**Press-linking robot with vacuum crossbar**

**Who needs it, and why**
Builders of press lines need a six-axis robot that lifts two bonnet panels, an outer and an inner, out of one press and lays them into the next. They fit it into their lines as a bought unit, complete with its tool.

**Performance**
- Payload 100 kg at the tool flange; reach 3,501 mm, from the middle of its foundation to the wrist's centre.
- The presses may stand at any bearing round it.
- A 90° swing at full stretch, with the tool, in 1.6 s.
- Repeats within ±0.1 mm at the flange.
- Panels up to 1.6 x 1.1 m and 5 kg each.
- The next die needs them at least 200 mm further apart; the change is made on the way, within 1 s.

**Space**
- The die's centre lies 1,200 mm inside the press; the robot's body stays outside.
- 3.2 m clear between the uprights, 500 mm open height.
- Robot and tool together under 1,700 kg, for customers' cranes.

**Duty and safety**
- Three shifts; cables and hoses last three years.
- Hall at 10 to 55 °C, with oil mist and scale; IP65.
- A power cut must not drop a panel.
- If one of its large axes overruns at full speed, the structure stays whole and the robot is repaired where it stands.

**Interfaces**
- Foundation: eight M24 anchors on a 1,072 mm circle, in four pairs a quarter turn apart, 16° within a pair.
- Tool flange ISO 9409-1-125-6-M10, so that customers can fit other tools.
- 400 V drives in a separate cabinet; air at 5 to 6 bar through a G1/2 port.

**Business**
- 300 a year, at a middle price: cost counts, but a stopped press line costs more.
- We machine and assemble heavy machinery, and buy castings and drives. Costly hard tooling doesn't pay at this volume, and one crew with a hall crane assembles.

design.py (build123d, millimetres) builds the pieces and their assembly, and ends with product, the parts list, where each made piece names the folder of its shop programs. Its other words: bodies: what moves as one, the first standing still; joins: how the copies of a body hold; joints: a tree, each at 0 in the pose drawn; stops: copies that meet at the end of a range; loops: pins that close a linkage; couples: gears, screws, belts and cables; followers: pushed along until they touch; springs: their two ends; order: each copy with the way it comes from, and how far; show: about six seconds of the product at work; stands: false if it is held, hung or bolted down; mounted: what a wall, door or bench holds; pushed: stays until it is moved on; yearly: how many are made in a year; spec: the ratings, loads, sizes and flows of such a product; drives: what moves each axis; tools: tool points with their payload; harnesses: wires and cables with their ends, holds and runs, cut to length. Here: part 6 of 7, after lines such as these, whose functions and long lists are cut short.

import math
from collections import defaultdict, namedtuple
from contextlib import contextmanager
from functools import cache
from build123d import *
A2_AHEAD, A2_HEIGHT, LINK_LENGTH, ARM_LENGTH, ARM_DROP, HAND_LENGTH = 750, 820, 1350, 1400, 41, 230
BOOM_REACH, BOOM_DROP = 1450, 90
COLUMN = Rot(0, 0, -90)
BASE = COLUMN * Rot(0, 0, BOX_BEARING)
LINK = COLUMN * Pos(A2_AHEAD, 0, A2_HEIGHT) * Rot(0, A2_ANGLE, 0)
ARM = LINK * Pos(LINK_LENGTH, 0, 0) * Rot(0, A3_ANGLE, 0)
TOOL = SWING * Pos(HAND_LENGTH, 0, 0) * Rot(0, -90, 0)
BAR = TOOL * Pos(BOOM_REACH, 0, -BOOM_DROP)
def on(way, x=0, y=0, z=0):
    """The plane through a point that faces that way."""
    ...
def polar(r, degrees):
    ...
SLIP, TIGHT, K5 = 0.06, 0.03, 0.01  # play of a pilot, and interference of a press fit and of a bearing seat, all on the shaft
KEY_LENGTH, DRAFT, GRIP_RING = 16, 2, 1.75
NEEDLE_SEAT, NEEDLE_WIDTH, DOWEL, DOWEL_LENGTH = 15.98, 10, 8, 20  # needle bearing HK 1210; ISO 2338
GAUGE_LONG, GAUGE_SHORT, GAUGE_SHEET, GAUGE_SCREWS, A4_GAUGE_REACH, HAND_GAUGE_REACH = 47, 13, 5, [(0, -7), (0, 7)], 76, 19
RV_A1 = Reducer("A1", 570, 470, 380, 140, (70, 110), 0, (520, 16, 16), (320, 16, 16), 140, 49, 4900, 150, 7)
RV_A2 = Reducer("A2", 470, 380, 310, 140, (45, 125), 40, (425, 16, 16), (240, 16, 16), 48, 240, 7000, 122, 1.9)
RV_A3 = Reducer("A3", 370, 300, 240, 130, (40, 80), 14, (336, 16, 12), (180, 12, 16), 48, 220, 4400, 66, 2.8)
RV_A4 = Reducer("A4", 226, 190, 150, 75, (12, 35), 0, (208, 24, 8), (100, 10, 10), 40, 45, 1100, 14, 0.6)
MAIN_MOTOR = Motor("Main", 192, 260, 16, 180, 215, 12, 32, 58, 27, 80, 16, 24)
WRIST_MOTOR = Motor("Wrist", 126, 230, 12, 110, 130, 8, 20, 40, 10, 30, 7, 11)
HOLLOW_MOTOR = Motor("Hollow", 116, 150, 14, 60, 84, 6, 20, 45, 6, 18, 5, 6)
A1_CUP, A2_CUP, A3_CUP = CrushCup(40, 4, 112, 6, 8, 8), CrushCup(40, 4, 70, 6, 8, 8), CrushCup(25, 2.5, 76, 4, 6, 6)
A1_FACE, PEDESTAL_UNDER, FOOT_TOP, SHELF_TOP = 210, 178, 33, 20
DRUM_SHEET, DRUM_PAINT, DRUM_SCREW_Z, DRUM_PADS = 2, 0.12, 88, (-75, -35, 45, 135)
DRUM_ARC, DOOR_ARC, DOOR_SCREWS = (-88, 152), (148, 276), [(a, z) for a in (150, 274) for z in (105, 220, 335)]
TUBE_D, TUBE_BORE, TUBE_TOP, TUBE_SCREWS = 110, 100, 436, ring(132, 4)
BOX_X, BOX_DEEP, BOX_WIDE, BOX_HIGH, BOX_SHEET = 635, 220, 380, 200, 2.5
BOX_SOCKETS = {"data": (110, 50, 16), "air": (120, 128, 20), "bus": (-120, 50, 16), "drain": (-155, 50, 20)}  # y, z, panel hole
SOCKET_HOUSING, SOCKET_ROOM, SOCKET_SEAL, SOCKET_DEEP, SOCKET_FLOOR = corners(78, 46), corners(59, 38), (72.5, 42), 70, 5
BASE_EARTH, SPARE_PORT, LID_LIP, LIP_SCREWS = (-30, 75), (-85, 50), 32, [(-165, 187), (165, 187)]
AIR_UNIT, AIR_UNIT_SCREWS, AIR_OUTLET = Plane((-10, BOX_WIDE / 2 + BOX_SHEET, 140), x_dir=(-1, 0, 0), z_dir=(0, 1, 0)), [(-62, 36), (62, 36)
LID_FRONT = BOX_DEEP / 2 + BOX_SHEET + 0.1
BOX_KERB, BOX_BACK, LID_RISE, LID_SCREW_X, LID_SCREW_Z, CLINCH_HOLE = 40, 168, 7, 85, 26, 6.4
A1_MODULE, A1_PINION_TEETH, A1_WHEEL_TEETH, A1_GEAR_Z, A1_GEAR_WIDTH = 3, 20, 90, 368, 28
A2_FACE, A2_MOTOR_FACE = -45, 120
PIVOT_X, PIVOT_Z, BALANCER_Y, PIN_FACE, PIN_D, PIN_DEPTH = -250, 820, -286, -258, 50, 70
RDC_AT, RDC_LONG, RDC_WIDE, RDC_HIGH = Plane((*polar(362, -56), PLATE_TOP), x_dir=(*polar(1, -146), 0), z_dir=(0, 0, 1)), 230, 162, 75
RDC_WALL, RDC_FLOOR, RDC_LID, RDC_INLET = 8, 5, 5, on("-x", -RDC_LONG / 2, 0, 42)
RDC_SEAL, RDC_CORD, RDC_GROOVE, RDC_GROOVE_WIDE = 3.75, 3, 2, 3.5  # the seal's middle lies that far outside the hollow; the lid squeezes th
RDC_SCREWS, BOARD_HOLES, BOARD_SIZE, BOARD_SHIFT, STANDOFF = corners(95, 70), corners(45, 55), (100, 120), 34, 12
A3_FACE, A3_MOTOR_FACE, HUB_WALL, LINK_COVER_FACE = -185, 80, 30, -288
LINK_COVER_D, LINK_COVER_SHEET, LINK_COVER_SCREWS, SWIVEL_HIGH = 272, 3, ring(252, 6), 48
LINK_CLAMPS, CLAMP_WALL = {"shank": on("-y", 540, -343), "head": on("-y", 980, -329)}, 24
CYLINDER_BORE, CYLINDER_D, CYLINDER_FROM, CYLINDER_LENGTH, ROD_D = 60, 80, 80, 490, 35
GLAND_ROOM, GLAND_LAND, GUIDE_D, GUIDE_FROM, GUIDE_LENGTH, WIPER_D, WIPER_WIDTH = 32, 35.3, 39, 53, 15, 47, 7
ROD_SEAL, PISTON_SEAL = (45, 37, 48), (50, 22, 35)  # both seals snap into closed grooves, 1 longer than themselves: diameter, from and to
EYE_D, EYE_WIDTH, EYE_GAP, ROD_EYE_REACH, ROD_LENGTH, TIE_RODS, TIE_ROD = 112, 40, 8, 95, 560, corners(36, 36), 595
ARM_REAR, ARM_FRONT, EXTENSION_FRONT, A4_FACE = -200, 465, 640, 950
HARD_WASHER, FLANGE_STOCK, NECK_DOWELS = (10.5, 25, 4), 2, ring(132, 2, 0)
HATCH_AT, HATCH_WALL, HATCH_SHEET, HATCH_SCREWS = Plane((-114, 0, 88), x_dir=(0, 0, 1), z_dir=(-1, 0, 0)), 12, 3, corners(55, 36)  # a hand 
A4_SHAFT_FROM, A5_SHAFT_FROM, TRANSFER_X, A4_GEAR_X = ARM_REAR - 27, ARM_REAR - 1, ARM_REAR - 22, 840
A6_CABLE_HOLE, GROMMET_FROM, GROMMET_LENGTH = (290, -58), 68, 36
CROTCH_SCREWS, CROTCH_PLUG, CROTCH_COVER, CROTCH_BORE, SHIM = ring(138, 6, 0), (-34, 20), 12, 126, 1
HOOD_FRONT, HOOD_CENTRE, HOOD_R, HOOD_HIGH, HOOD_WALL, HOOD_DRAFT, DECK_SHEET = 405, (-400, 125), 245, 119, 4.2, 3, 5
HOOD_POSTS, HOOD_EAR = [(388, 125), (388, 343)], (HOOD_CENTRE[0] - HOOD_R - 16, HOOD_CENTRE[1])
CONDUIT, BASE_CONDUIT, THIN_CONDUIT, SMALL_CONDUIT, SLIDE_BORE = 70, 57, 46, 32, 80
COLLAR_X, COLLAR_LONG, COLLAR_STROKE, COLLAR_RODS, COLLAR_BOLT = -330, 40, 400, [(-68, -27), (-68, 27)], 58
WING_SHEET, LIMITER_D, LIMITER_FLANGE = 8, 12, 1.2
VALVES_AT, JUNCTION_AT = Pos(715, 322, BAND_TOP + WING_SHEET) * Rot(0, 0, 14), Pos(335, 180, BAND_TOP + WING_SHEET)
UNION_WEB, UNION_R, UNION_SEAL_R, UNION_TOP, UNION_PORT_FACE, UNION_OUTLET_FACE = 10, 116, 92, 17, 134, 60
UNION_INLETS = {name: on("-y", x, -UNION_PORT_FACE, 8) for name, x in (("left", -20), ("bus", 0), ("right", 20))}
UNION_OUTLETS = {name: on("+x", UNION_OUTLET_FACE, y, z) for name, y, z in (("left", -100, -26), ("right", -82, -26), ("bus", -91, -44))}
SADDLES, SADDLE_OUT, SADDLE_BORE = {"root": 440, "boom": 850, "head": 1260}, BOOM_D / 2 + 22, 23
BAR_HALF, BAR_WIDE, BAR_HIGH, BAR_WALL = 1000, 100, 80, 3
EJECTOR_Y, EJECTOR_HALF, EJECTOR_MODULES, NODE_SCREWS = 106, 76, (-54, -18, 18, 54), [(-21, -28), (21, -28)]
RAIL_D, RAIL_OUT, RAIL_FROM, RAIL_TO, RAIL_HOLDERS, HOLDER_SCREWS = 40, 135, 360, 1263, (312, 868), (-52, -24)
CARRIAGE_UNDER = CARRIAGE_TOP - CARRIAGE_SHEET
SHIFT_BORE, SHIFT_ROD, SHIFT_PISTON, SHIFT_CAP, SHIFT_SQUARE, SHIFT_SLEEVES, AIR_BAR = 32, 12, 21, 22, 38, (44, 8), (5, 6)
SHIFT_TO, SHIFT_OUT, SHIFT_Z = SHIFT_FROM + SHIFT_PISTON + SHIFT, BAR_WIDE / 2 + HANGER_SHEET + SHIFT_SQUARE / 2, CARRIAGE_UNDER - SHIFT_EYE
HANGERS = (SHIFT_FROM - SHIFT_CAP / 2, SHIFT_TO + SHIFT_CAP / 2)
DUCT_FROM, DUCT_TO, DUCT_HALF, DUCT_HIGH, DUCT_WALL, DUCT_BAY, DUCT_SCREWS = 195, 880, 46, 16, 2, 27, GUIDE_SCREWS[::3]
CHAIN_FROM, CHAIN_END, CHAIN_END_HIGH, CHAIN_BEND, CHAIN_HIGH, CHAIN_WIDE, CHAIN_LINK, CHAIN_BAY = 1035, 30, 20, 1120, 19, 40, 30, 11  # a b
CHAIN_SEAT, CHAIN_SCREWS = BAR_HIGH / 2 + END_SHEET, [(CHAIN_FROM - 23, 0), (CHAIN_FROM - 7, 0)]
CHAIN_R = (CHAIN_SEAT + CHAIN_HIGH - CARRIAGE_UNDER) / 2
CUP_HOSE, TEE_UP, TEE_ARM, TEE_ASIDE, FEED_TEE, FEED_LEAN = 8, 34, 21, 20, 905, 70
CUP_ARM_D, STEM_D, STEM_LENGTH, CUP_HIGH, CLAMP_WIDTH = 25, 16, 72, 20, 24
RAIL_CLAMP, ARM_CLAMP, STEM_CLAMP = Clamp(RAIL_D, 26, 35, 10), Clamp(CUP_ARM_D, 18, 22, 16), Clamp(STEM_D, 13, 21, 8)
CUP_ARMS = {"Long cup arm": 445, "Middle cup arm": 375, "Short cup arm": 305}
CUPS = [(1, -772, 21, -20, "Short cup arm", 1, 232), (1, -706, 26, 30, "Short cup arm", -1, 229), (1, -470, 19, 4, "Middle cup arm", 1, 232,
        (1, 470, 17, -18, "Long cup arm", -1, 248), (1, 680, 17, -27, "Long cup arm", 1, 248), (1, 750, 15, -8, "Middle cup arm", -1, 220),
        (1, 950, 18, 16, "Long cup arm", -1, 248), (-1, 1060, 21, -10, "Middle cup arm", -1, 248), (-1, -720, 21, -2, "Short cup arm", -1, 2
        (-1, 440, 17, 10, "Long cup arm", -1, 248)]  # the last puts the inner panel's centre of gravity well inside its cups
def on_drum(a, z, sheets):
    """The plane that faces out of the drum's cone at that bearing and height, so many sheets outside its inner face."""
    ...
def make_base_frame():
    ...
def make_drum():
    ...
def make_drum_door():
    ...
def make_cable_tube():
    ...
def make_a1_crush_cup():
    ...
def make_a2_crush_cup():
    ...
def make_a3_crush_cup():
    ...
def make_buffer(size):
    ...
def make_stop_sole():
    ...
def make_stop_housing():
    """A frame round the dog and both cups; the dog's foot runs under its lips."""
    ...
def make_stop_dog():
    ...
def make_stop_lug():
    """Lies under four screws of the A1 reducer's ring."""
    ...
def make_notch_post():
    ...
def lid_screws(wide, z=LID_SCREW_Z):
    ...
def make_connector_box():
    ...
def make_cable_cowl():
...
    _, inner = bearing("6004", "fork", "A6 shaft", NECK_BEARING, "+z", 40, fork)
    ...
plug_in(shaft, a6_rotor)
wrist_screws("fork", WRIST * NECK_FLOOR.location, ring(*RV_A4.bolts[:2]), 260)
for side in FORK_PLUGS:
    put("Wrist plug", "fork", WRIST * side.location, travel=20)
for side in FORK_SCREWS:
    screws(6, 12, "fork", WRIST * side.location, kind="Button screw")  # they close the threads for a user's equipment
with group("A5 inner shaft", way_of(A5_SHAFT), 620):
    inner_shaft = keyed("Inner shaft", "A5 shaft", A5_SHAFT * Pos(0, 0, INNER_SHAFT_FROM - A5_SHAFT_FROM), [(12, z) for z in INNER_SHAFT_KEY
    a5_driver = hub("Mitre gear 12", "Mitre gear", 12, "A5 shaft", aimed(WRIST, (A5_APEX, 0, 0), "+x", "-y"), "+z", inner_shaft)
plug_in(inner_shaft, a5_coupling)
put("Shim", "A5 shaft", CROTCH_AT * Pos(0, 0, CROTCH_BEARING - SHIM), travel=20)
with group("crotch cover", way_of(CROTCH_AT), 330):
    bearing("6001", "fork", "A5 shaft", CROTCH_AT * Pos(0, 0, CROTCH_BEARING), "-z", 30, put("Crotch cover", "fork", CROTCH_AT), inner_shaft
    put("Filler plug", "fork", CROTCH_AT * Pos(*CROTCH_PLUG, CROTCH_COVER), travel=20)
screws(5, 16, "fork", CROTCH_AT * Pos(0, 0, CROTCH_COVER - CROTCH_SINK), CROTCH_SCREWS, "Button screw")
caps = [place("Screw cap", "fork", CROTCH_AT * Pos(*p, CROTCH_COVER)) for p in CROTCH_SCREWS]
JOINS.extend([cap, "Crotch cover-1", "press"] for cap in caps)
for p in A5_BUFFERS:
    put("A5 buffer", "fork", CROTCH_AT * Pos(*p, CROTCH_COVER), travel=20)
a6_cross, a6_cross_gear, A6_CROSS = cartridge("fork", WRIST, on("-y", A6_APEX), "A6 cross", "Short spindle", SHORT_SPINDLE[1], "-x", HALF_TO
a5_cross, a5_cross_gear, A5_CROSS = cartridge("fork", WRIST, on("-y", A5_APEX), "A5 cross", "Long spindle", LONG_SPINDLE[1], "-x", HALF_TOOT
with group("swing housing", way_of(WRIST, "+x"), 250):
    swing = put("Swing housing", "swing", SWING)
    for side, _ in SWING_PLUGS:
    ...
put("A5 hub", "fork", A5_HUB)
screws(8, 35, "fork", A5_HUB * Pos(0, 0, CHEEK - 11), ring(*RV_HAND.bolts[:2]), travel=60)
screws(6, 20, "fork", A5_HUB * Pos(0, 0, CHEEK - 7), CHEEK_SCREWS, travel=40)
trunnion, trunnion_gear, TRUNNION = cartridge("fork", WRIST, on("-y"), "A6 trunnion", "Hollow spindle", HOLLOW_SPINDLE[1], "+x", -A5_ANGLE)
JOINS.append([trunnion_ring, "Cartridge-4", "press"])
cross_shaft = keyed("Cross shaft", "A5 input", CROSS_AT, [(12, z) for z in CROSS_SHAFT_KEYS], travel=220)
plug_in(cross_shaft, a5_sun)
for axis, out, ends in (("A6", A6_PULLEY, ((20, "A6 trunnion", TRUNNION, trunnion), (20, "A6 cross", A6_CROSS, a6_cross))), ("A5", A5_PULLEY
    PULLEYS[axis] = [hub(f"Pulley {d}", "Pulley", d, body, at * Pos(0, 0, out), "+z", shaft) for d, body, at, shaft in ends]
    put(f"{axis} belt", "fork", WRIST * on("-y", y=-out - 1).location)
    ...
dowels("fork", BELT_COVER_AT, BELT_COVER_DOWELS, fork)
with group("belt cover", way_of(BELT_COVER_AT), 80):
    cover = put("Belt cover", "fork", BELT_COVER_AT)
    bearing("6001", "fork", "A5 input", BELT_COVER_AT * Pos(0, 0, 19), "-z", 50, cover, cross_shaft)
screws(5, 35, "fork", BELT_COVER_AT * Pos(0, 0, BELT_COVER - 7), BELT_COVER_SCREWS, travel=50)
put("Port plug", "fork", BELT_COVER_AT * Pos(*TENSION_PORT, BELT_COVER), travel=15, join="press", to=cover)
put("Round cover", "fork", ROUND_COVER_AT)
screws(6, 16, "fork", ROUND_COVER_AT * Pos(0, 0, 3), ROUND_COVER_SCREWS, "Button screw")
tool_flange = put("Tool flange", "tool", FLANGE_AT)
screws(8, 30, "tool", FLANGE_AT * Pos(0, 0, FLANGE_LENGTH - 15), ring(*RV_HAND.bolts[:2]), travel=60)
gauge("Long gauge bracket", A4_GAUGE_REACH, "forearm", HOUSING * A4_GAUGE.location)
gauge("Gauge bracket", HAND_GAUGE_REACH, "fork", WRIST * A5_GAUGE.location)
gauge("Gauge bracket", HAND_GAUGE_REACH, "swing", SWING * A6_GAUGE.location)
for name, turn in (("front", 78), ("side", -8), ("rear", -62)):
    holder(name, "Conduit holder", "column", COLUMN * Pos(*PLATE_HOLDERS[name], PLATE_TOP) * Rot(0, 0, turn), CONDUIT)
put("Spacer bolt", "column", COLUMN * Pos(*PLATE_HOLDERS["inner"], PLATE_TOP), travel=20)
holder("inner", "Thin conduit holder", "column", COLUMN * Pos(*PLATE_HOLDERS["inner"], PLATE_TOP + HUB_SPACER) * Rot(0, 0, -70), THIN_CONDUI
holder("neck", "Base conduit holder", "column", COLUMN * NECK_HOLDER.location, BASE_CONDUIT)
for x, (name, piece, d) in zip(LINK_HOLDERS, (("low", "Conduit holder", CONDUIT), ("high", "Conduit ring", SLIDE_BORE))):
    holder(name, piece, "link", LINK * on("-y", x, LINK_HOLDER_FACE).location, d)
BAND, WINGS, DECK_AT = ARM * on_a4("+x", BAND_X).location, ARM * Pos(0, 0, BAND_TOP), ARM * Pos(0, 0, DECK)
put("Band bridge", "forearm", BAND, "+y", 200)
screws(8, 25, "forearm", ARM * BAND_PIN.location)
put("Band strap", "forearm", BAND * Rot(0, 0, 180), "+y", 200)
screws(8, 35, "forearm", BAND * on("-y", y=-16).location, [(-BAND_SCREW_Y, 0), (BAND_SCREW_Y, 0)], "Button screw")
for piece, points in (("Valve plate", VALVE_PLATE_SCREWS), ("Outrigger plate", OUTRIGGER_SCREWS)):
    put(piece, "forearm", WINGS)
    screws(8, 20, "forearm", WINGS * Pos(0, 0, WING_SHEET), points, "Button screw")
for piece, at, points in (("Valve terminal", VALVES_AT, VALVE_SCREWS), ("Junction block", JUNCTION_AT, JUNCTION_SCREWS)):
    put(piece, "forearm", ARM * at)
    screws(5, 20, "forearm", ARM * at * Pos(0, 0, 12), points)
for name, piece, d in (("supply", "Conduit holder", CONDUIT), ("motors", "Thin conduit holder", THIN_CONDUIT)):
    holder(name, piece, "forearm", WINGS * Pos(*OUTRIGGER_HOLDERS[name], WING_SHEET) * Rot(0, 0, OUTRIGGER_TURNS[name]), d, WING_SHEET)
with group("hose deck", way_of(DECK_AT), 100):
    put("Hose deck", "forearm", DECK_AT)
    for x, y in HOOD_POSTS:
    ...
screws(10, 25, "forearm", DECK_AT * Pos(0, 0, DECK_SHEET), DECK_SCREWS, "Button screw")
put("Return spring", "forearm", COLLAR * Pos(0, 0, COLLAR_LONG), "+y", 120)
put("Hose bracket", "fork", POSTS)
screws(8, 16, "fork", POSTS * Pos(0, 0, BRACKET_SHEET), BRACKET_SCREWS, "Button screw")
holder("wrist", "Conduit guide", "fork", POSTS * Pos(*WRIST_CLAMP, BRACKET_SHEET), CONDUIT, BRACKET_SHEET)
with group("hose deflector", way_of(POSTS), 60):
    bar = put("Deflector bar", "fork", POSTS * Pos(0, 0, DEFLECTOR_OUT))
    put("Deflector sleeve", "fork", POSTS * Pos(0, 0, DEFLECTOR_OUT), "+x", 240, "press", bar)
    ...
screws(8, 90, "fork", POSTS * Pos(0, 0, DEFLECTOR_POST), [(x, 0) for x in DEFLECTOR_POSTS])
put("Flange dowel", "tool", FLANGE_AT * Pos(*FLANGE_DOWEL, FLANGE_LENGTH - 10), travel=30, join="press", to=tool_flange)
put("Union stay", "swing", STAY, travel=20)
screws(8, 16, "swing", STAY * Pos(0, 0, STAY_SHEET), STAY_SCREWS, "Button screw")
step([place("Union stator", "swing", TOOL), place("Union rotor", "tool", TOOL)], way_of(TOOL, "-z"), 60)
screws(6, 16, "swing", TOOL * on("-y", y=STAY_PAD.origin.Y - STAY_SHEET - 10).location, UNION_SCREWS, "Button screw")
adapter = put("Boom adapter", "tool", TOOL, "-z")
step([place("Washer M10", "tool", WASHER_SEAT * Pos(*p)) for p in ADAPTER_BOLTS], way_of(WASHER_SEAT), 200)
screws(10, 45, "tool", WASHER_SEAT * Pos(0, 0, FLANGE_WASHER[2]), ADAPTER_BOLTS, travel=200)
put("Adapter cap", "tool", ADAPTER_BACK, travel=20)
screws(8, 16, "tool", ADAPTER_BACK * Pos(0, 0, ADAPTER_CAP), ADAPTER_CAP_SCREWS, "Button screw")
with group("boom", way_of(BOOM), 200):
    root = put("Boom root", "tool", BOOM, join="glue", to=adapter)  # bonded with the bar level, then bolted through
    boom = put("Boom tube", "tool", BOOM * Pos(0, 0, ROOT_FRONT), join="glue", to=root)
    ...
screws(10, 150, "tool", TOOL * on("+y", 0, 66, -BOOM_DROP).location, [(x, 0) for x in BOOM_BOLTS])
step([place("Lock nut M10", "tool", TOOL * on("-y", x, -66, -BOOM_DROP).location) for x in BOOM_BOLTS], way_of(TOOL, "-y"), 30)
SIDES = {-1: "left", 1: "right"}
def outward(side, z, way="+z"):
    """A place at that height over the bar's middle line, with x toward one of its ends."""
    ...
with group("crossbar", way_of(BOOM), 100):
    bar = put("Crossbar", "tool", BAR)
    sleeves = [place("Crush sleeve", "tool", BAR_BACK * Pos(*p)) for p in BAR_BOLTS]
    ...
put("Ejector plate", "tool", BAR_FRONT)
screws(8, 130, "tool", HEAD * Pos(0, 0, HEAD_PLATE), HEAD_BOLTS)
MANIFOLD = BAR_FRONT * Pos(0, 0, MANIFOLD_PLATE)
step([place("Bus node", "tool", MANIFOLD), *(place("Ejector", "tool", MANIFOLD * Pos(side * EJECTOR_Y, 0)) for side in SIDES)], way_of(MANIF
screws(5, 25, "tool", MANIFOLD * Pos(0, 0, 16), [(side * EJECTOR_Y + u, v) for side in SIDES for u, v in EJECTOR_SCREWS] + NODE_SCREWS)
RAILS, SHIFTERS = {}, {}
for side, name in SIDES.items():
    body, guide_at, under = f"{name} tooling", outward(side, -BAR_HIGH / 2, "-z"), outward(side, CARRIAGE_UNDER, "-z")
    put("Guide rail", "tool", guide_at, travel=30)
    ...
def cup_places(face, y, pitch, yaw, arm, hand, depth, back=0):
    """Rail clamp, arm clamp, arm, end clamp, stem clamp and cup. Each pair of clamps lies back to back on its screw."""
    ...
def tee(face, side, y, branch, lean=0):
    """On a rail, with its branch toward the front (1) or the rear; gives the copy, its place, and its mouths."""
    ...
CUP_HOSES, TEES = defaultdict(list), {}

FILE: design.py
for (face, side), (line, outer_holder) in RAILS.items():
    body = f"{SIDES[side]} tooling"
    cups = [(cup, cup_places(*cup)) for cup in CUPS if cup[0] == face and cup[1] * side > 0]
    rail_clamps = [put("Rail clamp", body, places[0], "+x") for _, places in cups]
    passed = sorted((abs(cup[1]) for cup, _ in cups if abs(cup[1]) < FEED_TEE), reverse=True)[:-1]
    TEES[face, side] = [tee(face, side, FEED_TEE, -face, FEED_LEAN), *(tee(face, side, y + TEE_ASIDE * (-1) ** k, face) for k, y in enumerate(passed))]
    rail = plugged("Rail", "Rail plug", body, line * Pos(0, 0, RAIL_FROM), [on("+z", z=RAIL_TO - RAIL_FROM)], 920, outer_holder)
    JOINS.extend([copy, rail, "clamp"] for copy, _, _ in TEES[face, side])
    if all(abs(cup[1]) < FEED_TEE for cup, _ in cups):
        feed, at, mouths = TEES[face, side][0]
        put("Tee plug", body, at * mouths["out"].location, travel=20, join="press", to=feed)
    put("Socket lever", body, line * Pos(RAIL_D / 2, 0, LEVER_Y), "+x", 30)
    screws(8, 25, body, BAR * Pos(face * (RAIL_OUT + RAIL_CLAMP.bolt), 0, 10), [(0, side * y) for y in RAIL_HOLDERS])
    for rail_clamp, (cup, (on_rail, on_arm, arm_at, on_end, on_stem, cup_at)) in zip(rail_clamps, cups):
        JOINS.append([rail_clamp, rail, "clamp"])
        root_clamp = put("Arm clamp", body, on_arm, "+y", 40)
        screws(10, 70, body, on_rail * on("+y", RAIL_CLAMP.bolt, RAIL_CLAMP.lug).location)
        arm = plugged(cup[4], "Arm plug", body, arm_at, [on("-z"), on("+z", z=CUP_ARMS[cup[4]])], 60, root_clamp)
        put("Arm clamp", body, on_end, "-z" if cup[5] > 0 else "+z", 50, "clamp", arm)
        stem_clamp = put("Stem clamp", body, on_stem, "+y", 30)
        screws(10, 55, body, on_stem * on("+y", STEM_CLAMP.bolt, STEM_CLAMP.lug).location)
        stem = put("Cup stem", body, cup_at * Pos(0, 0, CUP_HIGH), "-z", join="clamp", to=stem_clamp)
        put("Cup", body, cup_at, "-z", 40, "glue", stem)  # cup and stem are changed together
        elbow_at = cup_at * Pos(0, 0, CUP_HIGH + STEM_LENGTH)
        CUP_HOSES[face, side].append((cup, rail, arm, arm_at, put("Elbow fitting", body, elbow_at, travel=20), elbow_at))
for side in SIDES:
    put("Hose duct", "tool", outward(side, BAR_HIGH / 2), travel=40)
    screws(4, 12, "tool", outward(side, BAR_HIGH / 2 + DUCT_WALL), DUCT_SCREWS)

put("Drum door", "base", BASE, (*polar(1, sum(DOOR_ARC) / 2), 0), 300)
for a, z in DOOR_SCREWS:
    screws(5, 8, "base", BASE * on_drum(a, z, 2).offset(DRUM_PAINT).location, kind="Button screw")
put("Hatch cover", "forearm", EXTENSION * HATCH_AT.location, travel=30)
screws(5, 16, "forearm", EXTENSION * HATCH_AT.offset(HATCH_SHEET).location, HATCH_SCREWS, "Button screw")
with group("connector lid", [0, 0, 1], BOX_HIGH + 10):
    lid = put("Connector lid", "base", BOX * on("-z", z=BOX_HIGH + LID_RISE).location)
    for p in AIR_UNIT_SCREWS:
        put("Clinch nut", "base", BOX * AIR_UNIT.location * on("-z", *p, -BOX_SHEET).location, travel=10, join="press", to=lid)
put("Air unit", "base", BOX * AIR_UNIT.location, travel=30)
screws(5, 10, "base", BOX * AIR_UNIT.offset(4).location, AIR_UNIT_SCREWS, "Button screw")
for side in lid_screws(BOX_WIDE + 2 * BOX_SHEET):
    screws(5, 8, "base", BOX * side.location, kind="Button screw")
screws(5, 8, "base", BOX * on("+x", LID_FRONT).location, LIP_SCREWS, "Button screw")
put("Lid seal", "column", RDC * Pos(0, 0, RDC_HIGH - RDC_GROOVE), travel=30)
put("Resolver lid", "column", RDC * Pos(0, 0, RDC_HIGH), travel=30)
screws(8, 90, "column", RDC * Pos(0, 0, RDC_HIGH + RDC_LID), RDC_SCREWS)
put("Hose hood", "forearm", DECK_AT * Pos(0, 0, DECK_SHEET), travel=150)
for z, points in ((HOOD_HIGH, HOOD_POSTS), (HOOD_WALL, [HOOD_EAR])):
    step([place("Limiter", "forearm", DECK_AT * Pos(*p, DECK_SHEET + z)) for p in points], way_of(DECK_AT), 20)
    screws(8, 20, "forearm", DECK_AT * Pos(0, 0, DECK_SHEET + z + LIMITER_FLANGE), points, "Button screw")
put("Lock nut M8", "forearm", DECK_AT * on("-z", *HOOD_EAR).location, travel=20)
for panel, name in zip(("Outer panel", "Inner panel"), SIDES.values()):
    put(panel, f"{name} tooling", BAR, "-z")

# ================================================================ wiring
# The cabinet is left out; all lines end at the connector box.
#   400 V, from the cabinet's six servo amplifiers: one sheathed, screened cable to each motor, 16 A on A1 to A3, 7 A on A4 and A5, 5 A on A6 (power socket).
#   Its screen is bonded in the socket's gland and in the motor's plug. The fuses are the cabinet's.
#   Earth, from the leading contact of the socket's frame and the bar on it (PE1 to PE10): to each motor, and to studs on base, column, link arm and forearm.
#   24 V, from the cabinet's brake outputs: a pair in each motor cable, 2 A on A1 to A3, 1 A on A4 to A6 (power socket). The stop button, on the cabinet, cuts the amplifiers and these outputs.
#   24 V 0.5 A and RS-485 to the resolver board (data socket); the board reads each motor's resolver and temperature sensor through one screened cable, all six at once, at 8 kHz.
#   These screens are bonded in the resolver box's gland, and their drain wires on the board.
#   24 V 1 A and the fieldbus (bus socket), and air at 6 bar (air socket), to junction block and valve terminal, and from there through the rotary union
#   to the bus node on the crossbar. It works the suction, blow-off and shift valves of both ejector blocks, and reads their vacuum switches.
BOARD_PLUGS = [(-30, -39), (-14, -26), (-30, -13), (-30, 13), (-14, 26), (-30, 39), (-14, 0)]  # A1 to A6, and the cabinet
DATA_NETS, BUS_NETS = ["+24V", "GND", "A", "B", "SCREEN"], ["+24V", "0V", "BUS+", "BUS-"]
CORE_COLOURS = ["brown", "white", "green", "yellow", "grey", "pink", "blue", "red"]
MOTOR_PINS = [("U", "black"), ("V", "brown"), ("PE", "green-yellow"), ("BR+", "red 0.75 mm2"), ("BR-", "blue 0.75 mm2"), ("W", "grey")]  # M23 and M17, 5 + PE: contact 3 leads and is bonded to the shell

MOTOR_CABLES = {MAIN_MOTOR: (4, 13.5), WRIST_MOTOR: (1.5, 10), HOLLOW_MOTOR: (1, 8.8)}  # section of the phases, and diameter
THICK, MIDDLE, THIN, SMALL = (f"conduit {bore}" for bore in (52, 42, 34, 23))
HARNESSES = []


def resolver_nets(axis):
    """Four twisted pairs, and the drain wire of their screen."""
    return [f"EXC{(axis + 2) // 3}", "GND", f"SIN{axis}+", f"SIN{axis}-", f"COS{axis}+", f"COS{axis}-", f"TEMP{axis}", "GND", "SCREEN"]


def end(copy, by, frame, plane=Plane.XY, **more):
    at = frame * plane.location
    return {"on": copy, "by": by, "at": spot(at), "out": way_of(at), "row": way_of(at, "+x"), **more}


def fork_at(frame, point, along="+x", **more):
    return {"at": spot(frame, *point), "along": way_of(frame, along), **more}


def clamps(*names):
    return {name: fork_at(HOLDERS[name][1], (0, 0, 0), by=HOLDERS[name][0]) for name in names}


def run(start, length, stop, frame=None, *points, **more):
    return {"via": [start, length, *(spot(frame, *p) for p in points), stop], **more}


def cable(kind, start, stop, nets, amps=0.1):
    return {"kind": f"{len(nets)}x{kind} screened twisted-pair robot cable", "from": start, "to": stop,
            "cores": [[net, str(k + 1), str(k + 1), *(("black", 0) if net == "SCREEN" else (CORE_COLOURS[k], amps))] for k, net in enumerate(nets)]}


def motor_cable(number, axis, size):
    mm2, d = MOTOR_CABLES[size]
    return {"kind": f"6x{mm2} screened robot cable 600 V", "d": d, "from": "power", "to": f"{axis} power",
            "cores": [[net if net == "PE" else f"{axis} {net}", f"{net}{number}", str(k + 1), colour, {"PE": 0, **dict.fromkeys(("BR+", "BR-"), 2 if size is MAIN_MOTOR else 1)}.get(net, size.amps)] for k, (net, colour) in enumerate(MOTOR_PINS)]}


def hose(d, start, stop, colour="blue"):
    return {"kind": f"{colour} PU hose {d}x{d * 3 // 4}", "d": d, "from": start, "to": stop}


def panel_end(name, by, **more):
    return end(f"{name} socket-1", by, PLACES[f"{name} socket"][0], on("-z", z=-BOX_SHEET - 5), **more)


# ---------------------------------------------------------------- motors and resolvers
ends = {"power": panel_end("Power", "heavy-duty 40", amps=40, drawn="Power socket-1", fitted_in_place=True), "data": panel_end("Data", "M12 5"), "cabinet": {"board": "Resolver board-1", "ref": "J7"}}
cables = [cable(0.25, "data", "cabinet", DATA_NETS, 0.5)]
for k, (axis, unit) in enumerate(MOTORS.items()):
    size, plug = unit["size"], "M17" if unit["size"] is HOLLOW_MOTOR else "M23"
    for name, pins, mouth in zip(("power", "resolver"), (6, 12), motor_sockets(size)):
        ends[f"{axis} {name}"] = end(unit["sockets"], f"{plug} {pins}", unit["at"], mouth, keyed="coded inserts", **({"exit": way_of(ARM, "-x")} if size is HOLLOW_MOTOR else {}))
    ends[f"{axis} board"] = {"board": "Resolver board-1", "ref": f"J{k + 1}", "keyed": "numbered sleeves"}
    cables += [motor_cable(k + 1, axis, size), cable(0.14, f"{axis} board", f"{axis} resolver", resolver_nets(k + 1))]
ends |= EARTHS
wires = [["PE", f"power.PE{len(MOTORS) + k + 1}", name, "6 mm2 flex 600 V green-yellow", 0] for k, name in enumerate(EARTHS)]
HARNESSES.append({
    "name": "Robot", "after": "@hose deck", "ends": ends, "wires": wires, "cables": cables,
    "holds": clamps("floor", "neck", "inner", "hub", *LINK_CLAMPS, "motors", "tail") | {
        "inlet": fork_at(SOCKET_BACK, (0, 0, -8), "+z", by="Socket gland-1"), "box": fork_at(BASE, (535, 17, 50)), "column": fork_at(COLUMN, (220, 40, 660)), "leg": fork_at(COLUMN, (550, 285, 706)),
        "gland": fork_at(RDC_GLAND, (0, 0, 4), "+z", by="Box gland-1"), "elbow": fork_at(LINK_COVER, (0, 0, SWIVEL_HIGH - 5), "+z", by="Conduit gland-1"),
        "arm": fork_at(ARM, (301, -160, 120), (-0.15, 1, 0.1)), "shoulder": fork_at(ARM, (245, 60, 152), (-1, 3, 0)), "rear": fork_at(HOLDERS["tail"][1], (-60, 0, 0)), "bore": fork_at(ARM, (465, -58, -ARM_DROP)),
        "grommet": fork_at(ARM, (*A6_CABLE_HOLE, GROMMET_FROM + GROMMET_LENGTH / 2), "+z", by="Cable grommet-1")},
    "runs": [run("power", 73, "inlet"), run("inlet", 134, "box", cover="sleeve"), run("data", 200, "box"), run("box", 215, "floor", cover="sleeve"),
             run("box", 95, "base earth"), run("column", 375, "column earth", COLUMN, (350, 40, 560)), run("hub", 240, "link earth", LINK, (80, -140, -40)), run("arm", 165, "forearm earth"),
             run("floor", 990, "neck", COLUMN, (60, -50, 85), (14, 12, 200), (14, 12, 440), (10, 35, 600), cover=MIDDLE), run("neck", 72, "column", cover=MIDDLE),
             run("column", 215, "A1 power", COLUMN, (130, -20, 600)), run("column", 190, "A1 resolver", COLUMN, (135, -25, 635)),
             run("column", 465, "leg", COLUMN, (300, 90, 680), (400, 240, 700), cover="sleeve"), run("leg", 127, "A2 power"), run("leg", 135, "A2 resolver"),
             run("column", 520, "gland", COLUMN, (360, -20, 630), (410, -130, 520), cover="sleeve"),
             *(run("gland", 195 + x, name) for name, (x, _) in zip((*(f"{axis} board" for axis in MOTORS), "cabinet"), BOARD_PLUGS)),
             run("column", 305, "inner", COLUMN, (340, 35, 610), cover=THIN),
             run("inner", 1040, "hub", COLUMN, (440, -250, 530), (550, -370, 570), (650, -290, 670), cover=THIN),
             run("hub", 565, "shank", cover=THIN), run("shank", 448, "head", cover=THIN), run("head", 458, "elbow", LINK, (1200, -240, 12), (1290, -250, 6), (1340, -290, 0), cover="sleeve"),
             run("elbow", 810, "motors", ARM, (25, -460, 5), (160, -545, 55), (300, -475, 105), (324, -320, 118), cover=THIN), run("motors", 49, "arm", cover=THIN),
             run("arm", 160, "grommet", ARM, (298, -100, 150), cover="sleeve"), run("grommet", 255, "bore", ARM, (320, -62, 0), cover="sleeve"),
             run("bore", 107, "A6 power"), run("bore", 110, "A6 resolver"),
             run("arm", 235, "shoulder", ARM, (262, -50, 156), cover="sleeve"), run("shoulder", 285, "A3 power", ARM, (190, 190, 125)), run("shoulder", 320, "A3 resolver", ARM, (195, 220, 130)),
             run("shoulder", 560, "tail", ARM, (150, 150, 158), cover=SMALL), run("tail", 61, "rear", cover=SMALL),
             *(run("rear", length, f"{axis} {name}", ARM, (-400, 225, z)) for axis, z, length in (("A4", 105, 225), ("A5", 0, 305)) for name in ("power", "resolver"))]})

# ---------------------------------------------------------------- air and fieldbus up to the forearm
VALVES, JUNCTION = ARM * VALVES_AT, ARM * JUNCTION_AT
HARNESSES.append({
    "name": "Supply", "after": "@hose deck",
    "ends": {"air": panel_end("Air", "fitting"), "bus": panel_end("Bus", "M12 4"), "valves": end("Valve terminal-1", "fitting", VALVES, on("-y", 40, -36, 23)),
             "junction": end("Junction block-1", "M12 4", JUNCTION, on("-y", 22, -34, 42))},
    "holds": clamps("air floor", "rear", "side", "front", "low", "supply") | {"box": fork_at(BASE, (570, -60, 52)), "plate": fork_at(WINGS, (480, 142, WING_SHEET + 7), (1, 0.7, 0), by="glue", on="Valve plate-1")},
    "runs": [run("air", 370, "box", BASE, (670, 100, 152), (640, 20, 150), (650, -60, 110)), run("bus", 153, "box"), run("box", 250, "air floor", cover=SMALL),
             run("air floor", 1260, "rear", COLUMN, (20, -70, 90), (-20, -18, 200), (-20, -18, 440), (-120, -30, 560), (-300, -40, 490), cover=SMALL),
             run("rear", 930, "side", COLUMN, (-470, 380, 455), (-150, 580, 460), cover=THICK),
             run("side", 1010, "front", COLUMN, (430, 440, 400), (580, 200, 385), (585, 50, 400), cover=THICK),
             run("front", 1150, "low", COLUMN, (570, -270, 455), (700, -340, 540), (760, -390, 700), (800, -400, 880), cover=THICK),
             run("low", 1690, "supply", ARM, (47, -401, -448), (26, -401, -249), (70, -500, -90), (210, -590, 30), (360, -520, 115), (400, -360, 130), cover="conduit 48"),
             run("supply", 372, "plate", ARM, (405, -30, 128), cover="sleeve"), run("plate", 345, "valves", ARM, (700, 205, 100), cover="sleeve"), run("supply", 330, "junction", ARM, (380, -30, 135))],
    "cables": [hose(12, "air", "valves"), cable(0.34, "bus", "junction", BUS_NETS, 1)]})
HARNESSES.append({
    "name": "Air inlet", "ends": {"unit": end("Air unit-1", "fitting", PLACES["Air unit"][0], AIR_OUTLET), "air": end("Air socket-1", "fitting", PLACES["Air socket"][0], on("+z", z=26))},
    "runs": [run("unit", 265, "air", BOX, (150, 228, 168), (198, 178, 150))], "cables": [hose(12, "unit", "air", "black")]})
HARNESSES.append({
    "name": "Valve bus", "after": "@hose deck",
    "ends": {"junction": end("Junction block-1", "M12 4", JUNCTION, on("+y", -24, 34, 36)), "valves": end("Valve terminal-1", "M12 4", VALVES, on("+y", 60, 36, 23))},
    "runs": [run("junction", 685, "valves", ARM, (370, 420, 100), (600, 520, 90), (730, 490, 95))], "cables": [cable(0.34, "junction", "valves", BUS_NETS, 1)]})
# Two thin lines lead from the valves' outlets to the pressure switches in the junction block.
for name, start, stop, length, way in (("Left", 4, 14, 605, ((390, 370, 105), (560, 460, 100), (680, 445, 100))), ("Right", 26, -40, 460, ((400, 320, 108), (520, 400, 104), (620, 405, 100)))):
    HARNESSES.append({
        "name": f"{name} pressure", "after": "@hose deck",
        "ends": {"switch": end("Junction block-1", "fitting", JUNCTION, on("+y", start, 34, 36)), "valve": end("Valve terminal-1", "fitting", VALVES, on("+y", stop, 36, 23))},
        "runs": [run("switch", length, "valve", ARM, *way)], "cables": [hose(8, "switch", "valve", "grey")]})

# ---------------------------------------------------------------- A1's oil drains through a hose to the connector box
HARNESSES.append({
    "name": "A1 drain", "after": "@hose deck", "ends": {"sump": end("Drain nipple-1", "fitting", PLACES["Drain nipple"][0], on("+z", z=18)), "drain": panel_end("Drain", "fitting")},
    "runs": [run("sump", 815, "drain", BASE, (40, -112, 70), (300, -90, 45), (490, -80, 45), (660, -150, 50))], "cables": [{"kind": "black PU hose 12x9", "d": 12, "from": "sump", "to": "drain"}]})

# ---------------------------------------------------------------- from the valves to the ejectors
# Each wrist axis has a crossing of its own: the conduit winds round A4, an open loop follows A5, and the rotary union takes A6.
ends = {"bus out": end("Valve terminal-1", "M8 4", VALVES, on("+x", 82, 0, 26)), "bus": end("Union stator-1", "M8 4", TOOL, UNION_INLETS["bus"])}
for side, name in SIDES.items():
    ends |= {f"{name} valve": end("Valve terminal-1", "fitting", VALVES, on("+x", 82, 18 * side, 23)), name: end("Union stator-1", "fitting", TOOL, UNION_INLETS[name])}
HARNESSES.append({
    "name": "Tool", "after": "Boom adapter-1", "ends": ends, "cables": [*(hose(12, f"{name} valve", name) for name in SIDES.values()), cable(0.25, "bus out", "bus", BUS_NETS, 0.5)],
    "holds": clamps("inlet", "wrist") | {"collar": fork_at(COLLAR, (0, 0, COLLAR_LONG / 2), "+z", by=collar), "loop": fork_at(VALVES, (210, 10, 8), (1, 0.25, -0.3)),
                                         "union": fork_at(TOOL, (10, -UNION_PORT_FACE - 88, -8), (-0.4, 1, 0.4))},
    "runs": [*(run(f"{name} valve", 136, "loop") for name in SIDES.values()), run("bus out", 100, "loop"),
             run("loop", 930, "inlet", ARM, (1010, 450, 55), (930, 485, 110), (750, 400, 180), (560, 310, 240), cover="ties"),
             run("inlet", 1320, "collar", ARM, (-400, 286, 250), (-560, 135, 250), (-410, -16, 256), cover=THICK),
             run("collar", 2560, "wrist", ARM, (-100, -16, 258), (300, -16, 258), (560, -16, 256), (690, -45, 225), (790, -120, 100), (810, -190, -80), (800, -170, -350), (980, -170, -480), (1140, -200, -300), (1260, -217, -140), cover=THICK),
             run("wrist", 520, "union", TOOL, (110, -220, 85), (175, -235, 20), (140, -255, -45), (60, -255, -40), cover="ties"),
             *(run("union", 64 if name == "bus" else 97, name) for name in UNION_INLETS)]})

EJECTORS = {side: (f"Ejector-{k + 1}", PLACES["Ejector"][k]) for k, side in enumerate(SIDES)}


def ejector_port(side, module):
    """The modules count from the middle of the bar."""
    return end(EJECTORS[side][0], "fitting", EJECTORS[side][1], on("+y", side * EJECTOR_MODULES[module], 36, 25))


ends = {"bus": end("Union rotor-1", "M8 4", TOOL, UNION_OUTLETS["bus"]), "node": end("Bus node-1", "M8 4", MANIFOLD, on("+y", 0, 30, 24))}
for side, name in SIDES.items():
    ends |= {name: end("Union rotor-1", "fitting", TOOL, UNION_OUTLETS[name]), f"{name} ejector": ejector_port(side, 2)}
HARNESSES.append({
    "name": "Boom", "after": "Ejector-2", "ends": ends, "cables": [*(hose(12, name, f"{name} ejector") for name in SIDES.values()), cable(0.25, "bus", "node", BUS_NETS, 0.5)],
    "holds": {"union": fork_at(TOOL, (190, -80, -32), (1, 0.25, 0)), **{name: fork_at(TOOL, (x, 0, SADDLE_OUT - BOOM_DROP), by=saddles[name]) for name, x in SADDLES.items()}},
    "runs": [*(run(name, 105 if name == "bus" else 136, "union") for name in UNION_OUTLETS), run("union", 272, "root", cover="ties"), run("root", 411, "boom", cover="ties"), run("boom", 411, "head", cover="ties"),
             run("head", 312, "node", BAR, (30, 0, 105)), *(run("head", 350, f"{name} ejector", BAR, (30, 95 * side, 100)) for side, name in SIDES.items())]})

# ---------------------------------------------------------------- hoses on the crossbar
# A vacuum hose for each rail runs through duct and chain to a tee on the carriage, and from tee to tee on to the cups. Free lengths, in the order of the runs:
IN_DUCT, IN_CHAIN = (318, 318, 167), round(2 * (CHAIN_BEND - CHAIN_FROM) + CHAIN_END + math.pi * (CHAIN_R - CHAIN_HIGH / 2))
HOSE_CUTS = {
    **{f"{side} {name}": cuts for side in ("Left", "Right") for name, cuts in (("front feed", (200, *IN_DUCT, IN_CHAIN, 205)), ("rear feed", (275, *IN_DUCT, IN_CHAIN, 205)),
                                                                               ("spread", (109, 127, 127, 152)), ("close", (109, 211, 211, 167)))},
    "Left front link 1": [87], "Left front link 2": [64], "Left front cup 1": [185, 140], "Left front cup 2": [180, 135], "Left front cup 3": [107, 315, 135], "Left rear cup 1": [310, 140],
    "Right front link 1": [112], "Right front link 2": [68], "Right front cup 1": [375, 140], "Right front cup 2": [250, 145], "Right front cup 3": [315, 140], "Right front cup 4": [445, 140],
    "Right rear cup 1": [355, 135], "Right rear cup 2": [360, 400, 140]}


def single_hose(name, start, stop, *way, d=CUP_HOSE, colour="blue", chain=None, after=f"Elbow fitting-{len(CUPS)}"):
    """way: holds, and points between them; chain: the run that lies in the energy chain."""
    holds, vias = {}, [["start"]]
    for item in way:
        if isinstance(item, dict):
            holds[f"hold {len(vias)}"] = item
            vias[-1].append(f"hold {len(vias)}")
            vias.append(vias[-1][-1:])
        else:
            vias[-1].append(item)
    vias[-1].append("stop")
    runs = [{"via": [via[0], cut, *via[1:]], **({"chain": True} if k == chain else {})} for k, (via, cut) in enumerate(zip(vias, HOSE_CUTS[name]))]
    HARNESSES.append({"name": name, "after": after, "ends": {"start": start, "stop": stop}, "holds": holds, "runs": runs, "cables": [hose(d, "start", "stop", colour)]})


def tee_port(fitting, mouth):
    return end(fitting[0], "fitting", fitting[1], fitting[2][mouth])


for (face, side), tees in TEES.items():
    name, out = f"{SIDES[side].capitalize()} {'front' if face > 0 else 'rear'}", (0, side, 0)
    grips = [fork_at(BAR, (face * CHAIN_BAY, side * (CHAIN_FROM - CHAIN_END / 2), z + CHAIN_HIGH / 2), out, by=copy) for copy, z in zip(SHIFTERS[side]["chain ends"], (CHAIN_SEAT, CARRIAGE_UNDER))]
    arch = [(66, 100, 78), (32, 150, 60)] if face > 0 else [(50, 60, 82), (-18, 120, 62)]
    duct = [fork_at(BAR, (face * DUCT_BAY, side * y, BAR_HIGH / 2 + CUP_HOSE / 2 + 0.5), out, by="tape", on="Crossbar-1") for y in (DUCT_FROM + 25, (DUCT_FROM + DUCT_TO) / 2, DUCT_TO - 25)]
    single_hose(f"{name} feed", ejector_port(side, face > 0), tee_port(tees[0], "branch"), *(spot(BAR, x, side * y, z) for x, y, z in arch), *duct,
                grips[0], *(spot(BAR, face * CHAIN_BAY, side * (CHAIN_BEND + u), CARRIAGE_UNDER + CHAIN_R + v) for u, v in (polar(CHAIN_R - CHAIN_HIGH / 2, a) for a in range(90, -91, -45))),
                grips[1], spot(BAR, face * 36, side * 950, -65), spot(BAR, face * 78, side * 912, -46), chain=4)
    for k in range(1, len(tees)):
        single_hose(f"{name} link {k}", tee_port(tees[k - 1], "in"), tee_port(tees[k], "out"))
    mouths = [(fitting, "branch") for fitting in tees[1:]] + [(tees[-1], "in")]
    for k, (cup, rail, arm, arm_at, elbow, elbow_at) in enumerate(sorted(CUP_HOSES[face, side], key=lambda c: -abs(c[0][1]))):
        fitting, mouth = mouths.pop(0) if abs(cup[1]) < FEED_TEE else (tees[0], "out")
        far = (fitting[1].position - (BAR * Pos(face * RAIL_OUT, cup[1])).position).length > 200
        along = [fork_at(BAR, (face * RAIL_OUT, cup[1] + 90 * side, (RAIL_D + CUP_HOSE) / 2), (0, -side, 0), tie=rail)] * far
        single_hose(f"{name} cup {k + 1}", tee_port(fitting, mouth), end(elbow, "fitting", elbow_at, on("+x", 22, 0, 15)), *along, *[spot(arm_at, 0, -75, 60)] * (mouth != "branch"),
                    fork_at(arm_at, (0, -CUP_ARM_D / 2 - 4.5, CUP_ARMS[cup[4]] - 160), "+z", tie=arm))
for side, name in SIDES.items():
    for cap, y, z, stroke in zip(SHIFTERS[side]["caps"], HANGERS, (18, 31), ("spread", "close")):
        clips = [fork_at(BAR, (BAR_WIDE / 2 + 3.5, side * v, z), (0, side, 0), by="tape", on="Crossbar-1") for v in (290, (200 + y) / 2, y - 90)]
        single_hose(f"{name.capitalize()} {stroke}", end(EJECTORS[side][0], "fitting", EJECTORS[side][1], on("+x" if side > 0 else "-x", side * EJECTOR_HALF, z, 8)),
                    end(cap, "fitting", BAR, on("+z", SHIFT_OUT + 4, side * y, SHIFT_Z + SHIFT_SQUARE / 2)), *clips, spot(BAR, SHIFT_OUT, side * (y - 15), z - 20), d=6, colour="black", after=cap)


def copies(piece, shape):
    return [at * shape for at in PLACES[piece]]


if __name__ == "__main__":
    assembly = Compound(children=[
        *copies("Column", make_column()),  # Column
        *copies("A1 reducer case", make_reducer_case(RV_A1)),  # A1 reducer case
        *copies("A1 reducer carrier", make_reducer_carrier(RV_A1)),  # A1 reducer carrier
        *copies("A1 reducer input", make_hollow_input(RV_A1, TUBE_D + 4, A1_GEAR_Z + A1_GEAR_WIDTH - 11 - A1_FACE)),  # A1 reducer input
        *copies("A1 reducer bearing", make_reducer_bearing(RV_A1)),  # A1 reducer bearing
        *copies("A1 reducer seal", make_reducer_seal(RV_A1)),  # A1 reducer seal
        *copies("A1 reducer disc", make_reducer_disc(RV_A1)),  # A1 reducer disc
        *copies("A1 reducer crank", make_reducer_crank(RV_A1)),  # A1 reducer crank
        *copies("A1 wheel", make_a1_wheel()),  # A1 wheel
        *copies("Screw M16x65", make_cap_screw(16, 65)),  # Screw M16x65
        *copies("Stop lug", make_stop_lug()),  # Stop lug
        *copies("Screw M16x90", make_cap_screw(16, 90)),  # Screw M16x90
        *copies("Base frame", make_base_frame()),  # Base frame
        *copies("Base conduit holder", make_conduit_holder(BASE_CONDUIT, 32)),  # Base conduit holder
        *copies("Thin conduit holder", make_conduit_holder(THIN_CONDUIT, 32)),  # Thin conduit holder
        *copies("Small conduit holder", make_conduit_holder(SMALL_CONDUIT, 26)),  # Small conduit holder
        *copies("Drain nipple", make_nipple(16, 10, 22, 19)),  # Drain nipple
        *copies("Post stud", make_round(10, -30, 0)),  # Post stud
        *copies("Notch post", make_notch_post()),  # Notch post
        *copies("Stop sole", make_stop_sole()),  # Stop sole
        *copies("Stop dog", make_stop_dog()),  # Stop dog
        *copies("Stop housing", make_stop_housing()),  # Stop housing
        *copies("A1 buffer", make_buffer(A1_CUP)),  # A1 buffer
        *copies("A1 crush cup", make_a1_crush_cup()),  # A1 crush cup
        *copies("Screw M20x65", make_cap_screw(20, 65)),  # Screw M20x65
        *copies("Screw M8x65", make_cap_screw(8, 65)),  # Screw M8x65
        *copies("Drum", make_drum()),  # Drum
        *copies("Drum door", make_drum_door()),  # Drum door
        *copies("Button screw M6x16", make_button_screw(6, 16)),  # Button screw M6x16
        *copies("Screw M16x60", make_cap_screw(16, 60)),  # Screw M16x60
        *copies("Cable tube", make_cable_tube()),  # Cable tube
        *copies("Screw M6x20", make_cap_screw(6, 20)),  # Screw M6x20
        *copies("Tube seal", make_lip_seal(TUBE_D - SLIP, 130, 12)),  # Tube seal
        *copies("Main motor stator", make_motor_stator(MAIN_MOTOR)),  # Main motor stator
        *copies("Main motor brake", make_motor_brake(MAIN_MOTOR)),  # Main motor brake
        *copies("Main motor resolver", make_motor_resolver(MAIN_MOTOR)),  # Main motor resolver
        *copies("Main motor rotor", make_motor_rotor(MAIN_MOTOR)),  # Main motor rotor
        *copies("Main motor bearing", make_motor_bearing(MAIN_MOTOR)),  # Main motor bearing
        *copies("A1 pinion", make_a1_pinion()),  # A1 pinion
        *copies("Screw M12x35", make_cap_screw(12, 35)),  # Screw M12x35
        *copies("Cable cowl", make_cable_cowl()),  # Cable cowl
        *copies("Clinch nut", make_collared_bush(5, CLINCH_HOLE, 0.9, 8.7, 2)),  # Clinch nut

        *copies("Connector box", make_connector_box()),  # Connector box
        *copies("Screw M8x16", make_cap_screw(8, 16)),  # Screw M8x16
        *copies("Earth stud", make_nipple(8, 14, 13, 8)),  # Earth stud
        *copies("Button screw M5x8", make_button_screw(5, 8)),  # Button screw M5x8
        *copies("Power socket", make_power_socket()),  # Power socket
        *copies("Socket housing", make_socket_housing()),  # Socket housing
        *copies("Socket gland", make_bushing(63, 36, SOCKET_FLOOR, 24)),  # Socket gland
        *copies("Socket seal", make_socket_seal()),  # Socket seal
        *copies("Screw M4x16", make_cap_screw(4, 16)),  # Screw M4x16
        *copies("Blanking cap", make_bushing(20, 0, BOX_SHEET)),  # Blanking cap
        *copies("Drain socket", make_bushing(BOX_SOCKETS["drain"][2], 0, BOX_SHEET, 26)),  # Drain socket
        *copies("Data socket", make_bushing(BOX_SOCKETS["data"][2], 0, BOX_SHEET, 26)),  # Data socket
        *copies("Lock ring M20", make_ring(20, 29, 4)),  # Lock ring M20
        *copies("Air socket", make_bushing(BOX_SOCKETS["air"][2], 0, BOX_SHEET, 26)),  # Air socket
        *copies("Bus socket", make_bushing(BOX_SOCKETS["bus"][2], 0, BOX_SHEET, 26)),  # Bus socket
        *copies("Lock ring M16", make_ring(16, 25, 4)),  # Lock ring M16
        *copies("Resolver box", make_resolver_box()),  # Resolver box
        *copies("Standoff", make_ring(3, 4.2, STANDOFF)),  # Standoff
        *copies("Resolver board", make_resolver_board()),  # Resolver board
        *copies("Screw M3x6", make_cap_screw(3, 6)),  # Screw M3x6
        *copies("Box gland", make_bushing(32, 18, RDC_WALL, 16)),  # Box gland
        *copies("Lock ring M32", make_ring(32, 41, 4)),  # Lock ring M32
        *copies("A2 reducer case", make_reducer_case(RV_A2)),  # A2 reducer case
        *copies("A2 reducer carrier", make_reducer_carrier(RV_A2)),  # A2 reducer carrier
        *copies("A2 reducer input", make_input_gear(RV_A2, 32, A2_MOTOR_FACE - A2_FACE - 60, A2_MOTOR_FACE - A2_FACE - 6)),  # A2 reducer input
        *copies("A2 reducer bearing", make_reducer_bearing(RV_A2)),  # A2 reducer bearing
        *copies("A2 reducer seal", make_reducer_seal(RV_A2)),  # A2 reducer seal
        *copies("A2 reducer disc", make_reducer_disc(RV_A2)),  # A2 reducer disc
        *copies("A2 reducer crank", make_reducer_crank(RV_A2)),  # A2 reducer crank
        *copies("Oil plug", make_hex_plug(16, 10, 22, 8)),  # Oil plug
        *copies("Long gauge cartridge", make_gauge_cartridge(GAUGE_LONG)),  # Long gauge cartridge
        *copies("Thread plug", make_hex_plug(16, 10, 22, 5)),  # Thread plug
        *copies("Buffer pin", make_buffer_pin()),  # Buffer pin
        *copies("Balancer pin", make_balancer_pin()),  # Balancer pin
        *copies("Spacer ring", make_ring(PIN_D + 0.2, 60, EYE_GAP)),  # Spacer ring
        *copies("A2 buffer", make_buffer(A2_CUP)),  # A2 buffer
        *copies("A2 crush cup", make_a2_crush_cup()),  # A2 crush cup
        *copies("Pin cap", make_pin_cap()),  # Pin cap
        *copies("Screw M12x25", make_cap_screw(12, 25)),  # Screw M12x25
        *copies("Link arm", make_link_arm()),  # Link arm
        *copies("Spacer bolt", make_spacer_bolt()),  # Spacer bolt
        *copies("Inner clamp", make_conduit_holder(THIN_CONDUIT, 32, stud=False)),  # Inner clamp
        *copies("Button screw M10x35", make_button_screw(10, 35)),  # Button screw M10x35
        *copies("Stop pin", make_stop_pin()),  # Stop pin
        *copies("Screw M6x12", make_cap_screw(6, 12)),  # Screw M6x12
        *copies("A3 buffer", make_buffer(A3_CUP)),  # A3 buffer
        *copies("A3 crush cup", make_a3_crush_cup()),  # A3 crush cup
        *copies("Pocket plate", make_pocket_plate()),  # Pocket plate
        *copies("Fork pocket", make_fork_pocket()),  # Fork pocket
        *copies("Screw M16x35", make_cap_screw(16, 35)),  # Screw M16x35
        *copies("Cylinder foot", make_cylinder_foot()),  # Cylinder foot
        *copies("Bearing SL045010 outer", make_outer_ring("SL045010")),  # Bearing SL045010 outer
        *copies("Bearing SL045010 inner", make_inner_ring("SL045010")),  # Bearing SL045010 inner
        *copies("Breather", make_hex_plug(8, 7, 13, 9)),  # Breather
        *copies("Cylinder tube", make_cylinder_tube()),  # Cylinder tube
        *copies("Piston rod", make_piston_rod()),  # Piston rod
        *copies("Piston", make_piston()),  # Piston
        *copies("Piston O-ring", make_o_ring(ROD_D, 2.5)),  # Piston O-ring
        *copies("Screw M20x50", make_cap_screw(20, 50)),  # Screw M20x50
        *copies("Piston seal", make_lip_seal(50, CYLINDER_BORE, 12)),  # Piston seal
        *copies("Gland block", make_gland_block()),  # Gland block
        *copies("Rod bush", make_ring(ROD_D + 0.08, GUIDE_D, GUIDE_LENGTH)),  # Rod bush
        *copies("Rod seal", make_lip_seal(ROD_D, ROD_SEAL[0], 10)),  # Rod seal
        *copies("Rod wiper", make_lip_seal(ROD_D, WIPER_D, WIPER_WIDTH)),  # Rod wiper
        *copies("Gland O-ring", make_o_ring(66, 2.5)),  # Gland O-ring
        *copies("Test coupling", make_nipple(16, 10, 22, 16)),  # Test coupling
        *copies("Rupture plug", make_hex_plug(16, 10, 22, 12)),  # Rupture plug
        *copies("Tie rod", make_round(12, -TIE_ROD, 0)),  # Tie rod
        *copies("Nut M12", make_nut(12)),  # Nut M12
        *copies("Accumulator", make_accumulator()),  # Accumulator
        *copies("Rod stud", make_round(20, -70, 0)),  # Rod stud
        *copies("Rod eye", make_rod_eye()),  # Rod eye
        *copies("Forearm", make_forearm()),  # Forearm
        *copies("A3 input seal", make_lip_seal(RV_A3.sun, 62, 8)),  # A3 input seal
        *copies("A3 reducer case", make_reducer_case(RV_A3)),  # A3 reducer case
        *copies("A3 reducer carrier", make_reducer_carrier(RV_A3)),  # A3 reducer carrier
        *copies("A3 reducer input", make_input_gear(RV_A3, 32, A3_MOTOR_FACE - A3_FACE - 60, A3_MOTOR_FACE - A3_FACE - 6)),  # A3 reducer input
        *copies("A3 reducer bearing", make_reducer_bearing(RV_A3)),  # A3 reducer bearing
        *copies("A3 reducer seal", make_reducer_seal(RV_A3)),  # A3 reducer seal
        *copies("A3 reducer disc", make_reducer_disc(RV_A3)),  # A3 reducer disc
        *copies("A3 reducer crank", make_reducer_crank(RV_A3)),  # A3 reducer crank
        *copies("Screw M12x45", make_cap_screw(12, 45)),  # Screw M12x45
        *copies("Cable grommet", make_ring(14, 40, GROMMET_LENGTH)),  # Cable grommet
        *copies("Link cover", make_link_cover()),  # Link cover
        *copies("Conduit gland", make_conduit_gland()),  # Conduit gland
        *copies("Lock ring M63", make_ring(63, 72, 4)),  # Lock ring M63
        *copies("Button screw M6x12", make_button_screw(6, 12)),  # Button screw M6x12
        *copies("Bearing 6004 outer", make_outer_ring("6004")),  # Bearing 6004 outer
        *copies("Bearing 6004 inner", make_inner_ring("6004")),  # Bearing 6004 inner
        *copies("Drive shaft", make_drive_shaft()),  # Drive shaft
        *copies("Key for 20 shaft", make_key(20)),  # Key for 20 shaft
        *copies("Transfer gear", make_transfer_gear()),  # Transfer gear
        *copies("Motor gear", make_motor_gear()),  # Motor gear
        *copies("A4 shaft seal", make_lip_seal(20, 35, 7)),  # A4 shaft seal
        *copies("Coupling seal", make_lip_seal(32, 47, 7)),  # Coupling seal
        *copies("Dowel", make_round(DOWEL, 0, DOWEL_LENGTH)),  # Dowel
        *copies("Motor plate", make_motor_plate()),  # Motor plate
        *copies("Screw M8x50", make_cap_screw(8, 50)),  # Screw M8x50
        *copies("Wrist motor stator", make_motor_stator(WRIST_MOTOR)),  # Wrist motor stator
        *copies("Wrist motor brake", make_motor_brake(WRIST_MOTOR)),  # Wrist motor brake
        *copies("Wrist motor resolver", make_motor_resolver(WRIST_MOTOR)),  # Wrist motor resolver
        *copies("Wrist motor rotor", make_motor_rotor(WRIST_MOTOR)),  # Wrist motor rotor
        *copies("Wrist motor bearing", make_motor_bearing(WRIST_MOTOR)),  # Wrist motor bearing
        *copies("Screw M8x30", make_cap_screw(8, 30)),  # Screw M8x30
        *copies("Coupling", make_coupling(20)),  # Coupling
        *copies("Set screw", make_set_screw()),  # Set screw
        *copies("Steady plate", make_steady_plate()),  # Steady plate
        *copies("Bearing 6804 outer", make_outer_ring("6804")),  # Bearing 6804 outer
        *copies("Bearing 6804 inner", make_inner_ring("6804")),  # Bearing 6804 inner
        *copies("Reducing coupling", make_coupling(12)),  # Reducing coupling
        *copies("Arm extension", make_arm_extension()),  # Arm extension
        *copies("Hard washer", make_ring(*HARD_WASHER)),  # Hard washer
        *copies("Screw M10x45", make_cap_screw(10, 45)),  # Screw M10x45
        *copies("Wrist housing", make_wrist_housing()),  # Wrist housing
        *copies("Short plug", make_hex_plug(16, 5.5, 22, 8)),  # Short plug
        *copies("Motor carrier", make_motor_carrier()),  # Motor carrier
        *copies("Carrier pin", make_carrier_pin()),  # Carrier pin
        *copies("Wrist plug", make_wrist_plug()),  # Wrist plug
        *copies("Bearing 6001 outer", make_outer_ring("6001")),  # Bearing 6001 outer
        *copies("Bearing 6001 inner", make_inner_ring("6001")),  # Bearing 6001 inner
        *copies("Pinion shaft", make_pinion_shaft()),  # Pinion shaft
        *copies("Pinion seal", make_lip_seal(12, 28, 7)),  # Pinion seal
        *copies("Key for 12 shaft", make_key(12)),  # Key for 12 shaft
        *copies("A4 pinion", make_a4_pinion()),  # A4 pinion
        *copies("Pinion spacer", make_ring(12.1, 17, PINION_SPACER)),  # Pinion spacer
        *copies("Circlip", make_circlip()),  # Circlip
        *copies("Pinion bridge", make_pinion_bridge()),  # Pinion bridge
        *copies("Needle bearing", make_ring(12.05, 16, NEEDLE_WIDTH)),  # Needle bearing
        *copies("Hollow motor stator", make_motor_stator(HOLLOW_MOTOR)),  # Hollow motor stator
        *copies("Hollow motor brake", make_motor_brake(HOLLOW_MOTOR)),  # Hollow motor brake
        *copies("Hollow motor resolver", make_motor_resolver(HOLLOW_MOTOR)),  # Hollow motor resolver
        *copies("Hollow motor rotor", make_motor_rotor(HOLLOW_MOTOR)),  # Hollow motor rotor
        *copies("Hollow motor bearing", make_motor_bearing(HOLLOW_MOTOR)),  # Hollow motor bearing
        *copies("Screw M6x25", make_cap_screw(6, 25)),  # Screw M6x25
        *copies("Bore circlip", make_bore_circlip()),  # Bore circlip
        *copies("Screw M8x25", make_cap_screw(8, 25)),  # Screw M8x25
        *copies("A4 reducer case", make_reducer_case(RV_A4)),  # A4 reducer case
        *copies("A4 reducer carrier", make_reducer_carrier(RV_A4)),  # A4 reducer carrier
        *copies("A4 reducer input", make_hollow_input(RV_A4, 26, A4_FACE - A4_GEAR_X - 11)),  # A4 reducer input
        *copies("A4 reducer bearing", make_reducer_bearing(RV_A4)),  # A4 reducer bearing
        *copies("A4 reducer seal", make_reducer_seal(RV_A4)),  # A4 reducer seal
        *copies("A4 reducer disc", make_reducer_disc(RV_A4)),  # A4 reducer disc
        *copies("A4 reducer crank", make_reducer_crank(RV_A4)),  # A4 reducer crank
        *copies("A4 wheel", make_a4_wheel()),  # A4 wheel
        *copies("Screw M8x35", make_cap_screw(8, 35)),  # Screw M8x35
        *copies("Wrist fork", make_wrist_fork()),  # Wrist fork
        *copies("Hollow shaft", make_hollow_shaft()),  # Hollow shaft
        *copies("Grip ring", make_ring(20, 26, GRIP_RING)),  # Grip ring
        *copies("Mitre gear 20", make_mitre_gear(20)),  # Mitre gear 20
        *copies("Inner shaft", make_inner_shaft()),  # Inner shaft
        *copies("Mitre gear 12", make_mitre_gear(12)),  # Mitre gear 12
        *copies("Shim", tube(17, 2.45, SHIM)),  # Shim
        *copies("Crotch cover", make_crotch_cover()),  # Crotch cover
        *copies("A5 buffer", make_a5_buffer()),  # A5 buffer
        *copies("Filler plug", make_filler_plug()),  # Filler plug
        *copies("Button screw M5x16", make_button_screw(5, 16)),  # Button screw M5x16
        *copies("Cartridge", make_cartridge()),  # Cartridge
        *copies("Cartridge seal", make_lip_seal(20, 37, 7)),  # Cartridge seal
        *copies("Short spindle", make_short_spindle()),  # Short spindle
        *copies("Hollow spindle", make_hollow_spindle()),  # Hollow spindle
        *copies("Spindle seal", make_ring(11.5, 16, 3)),  # Spindle seal
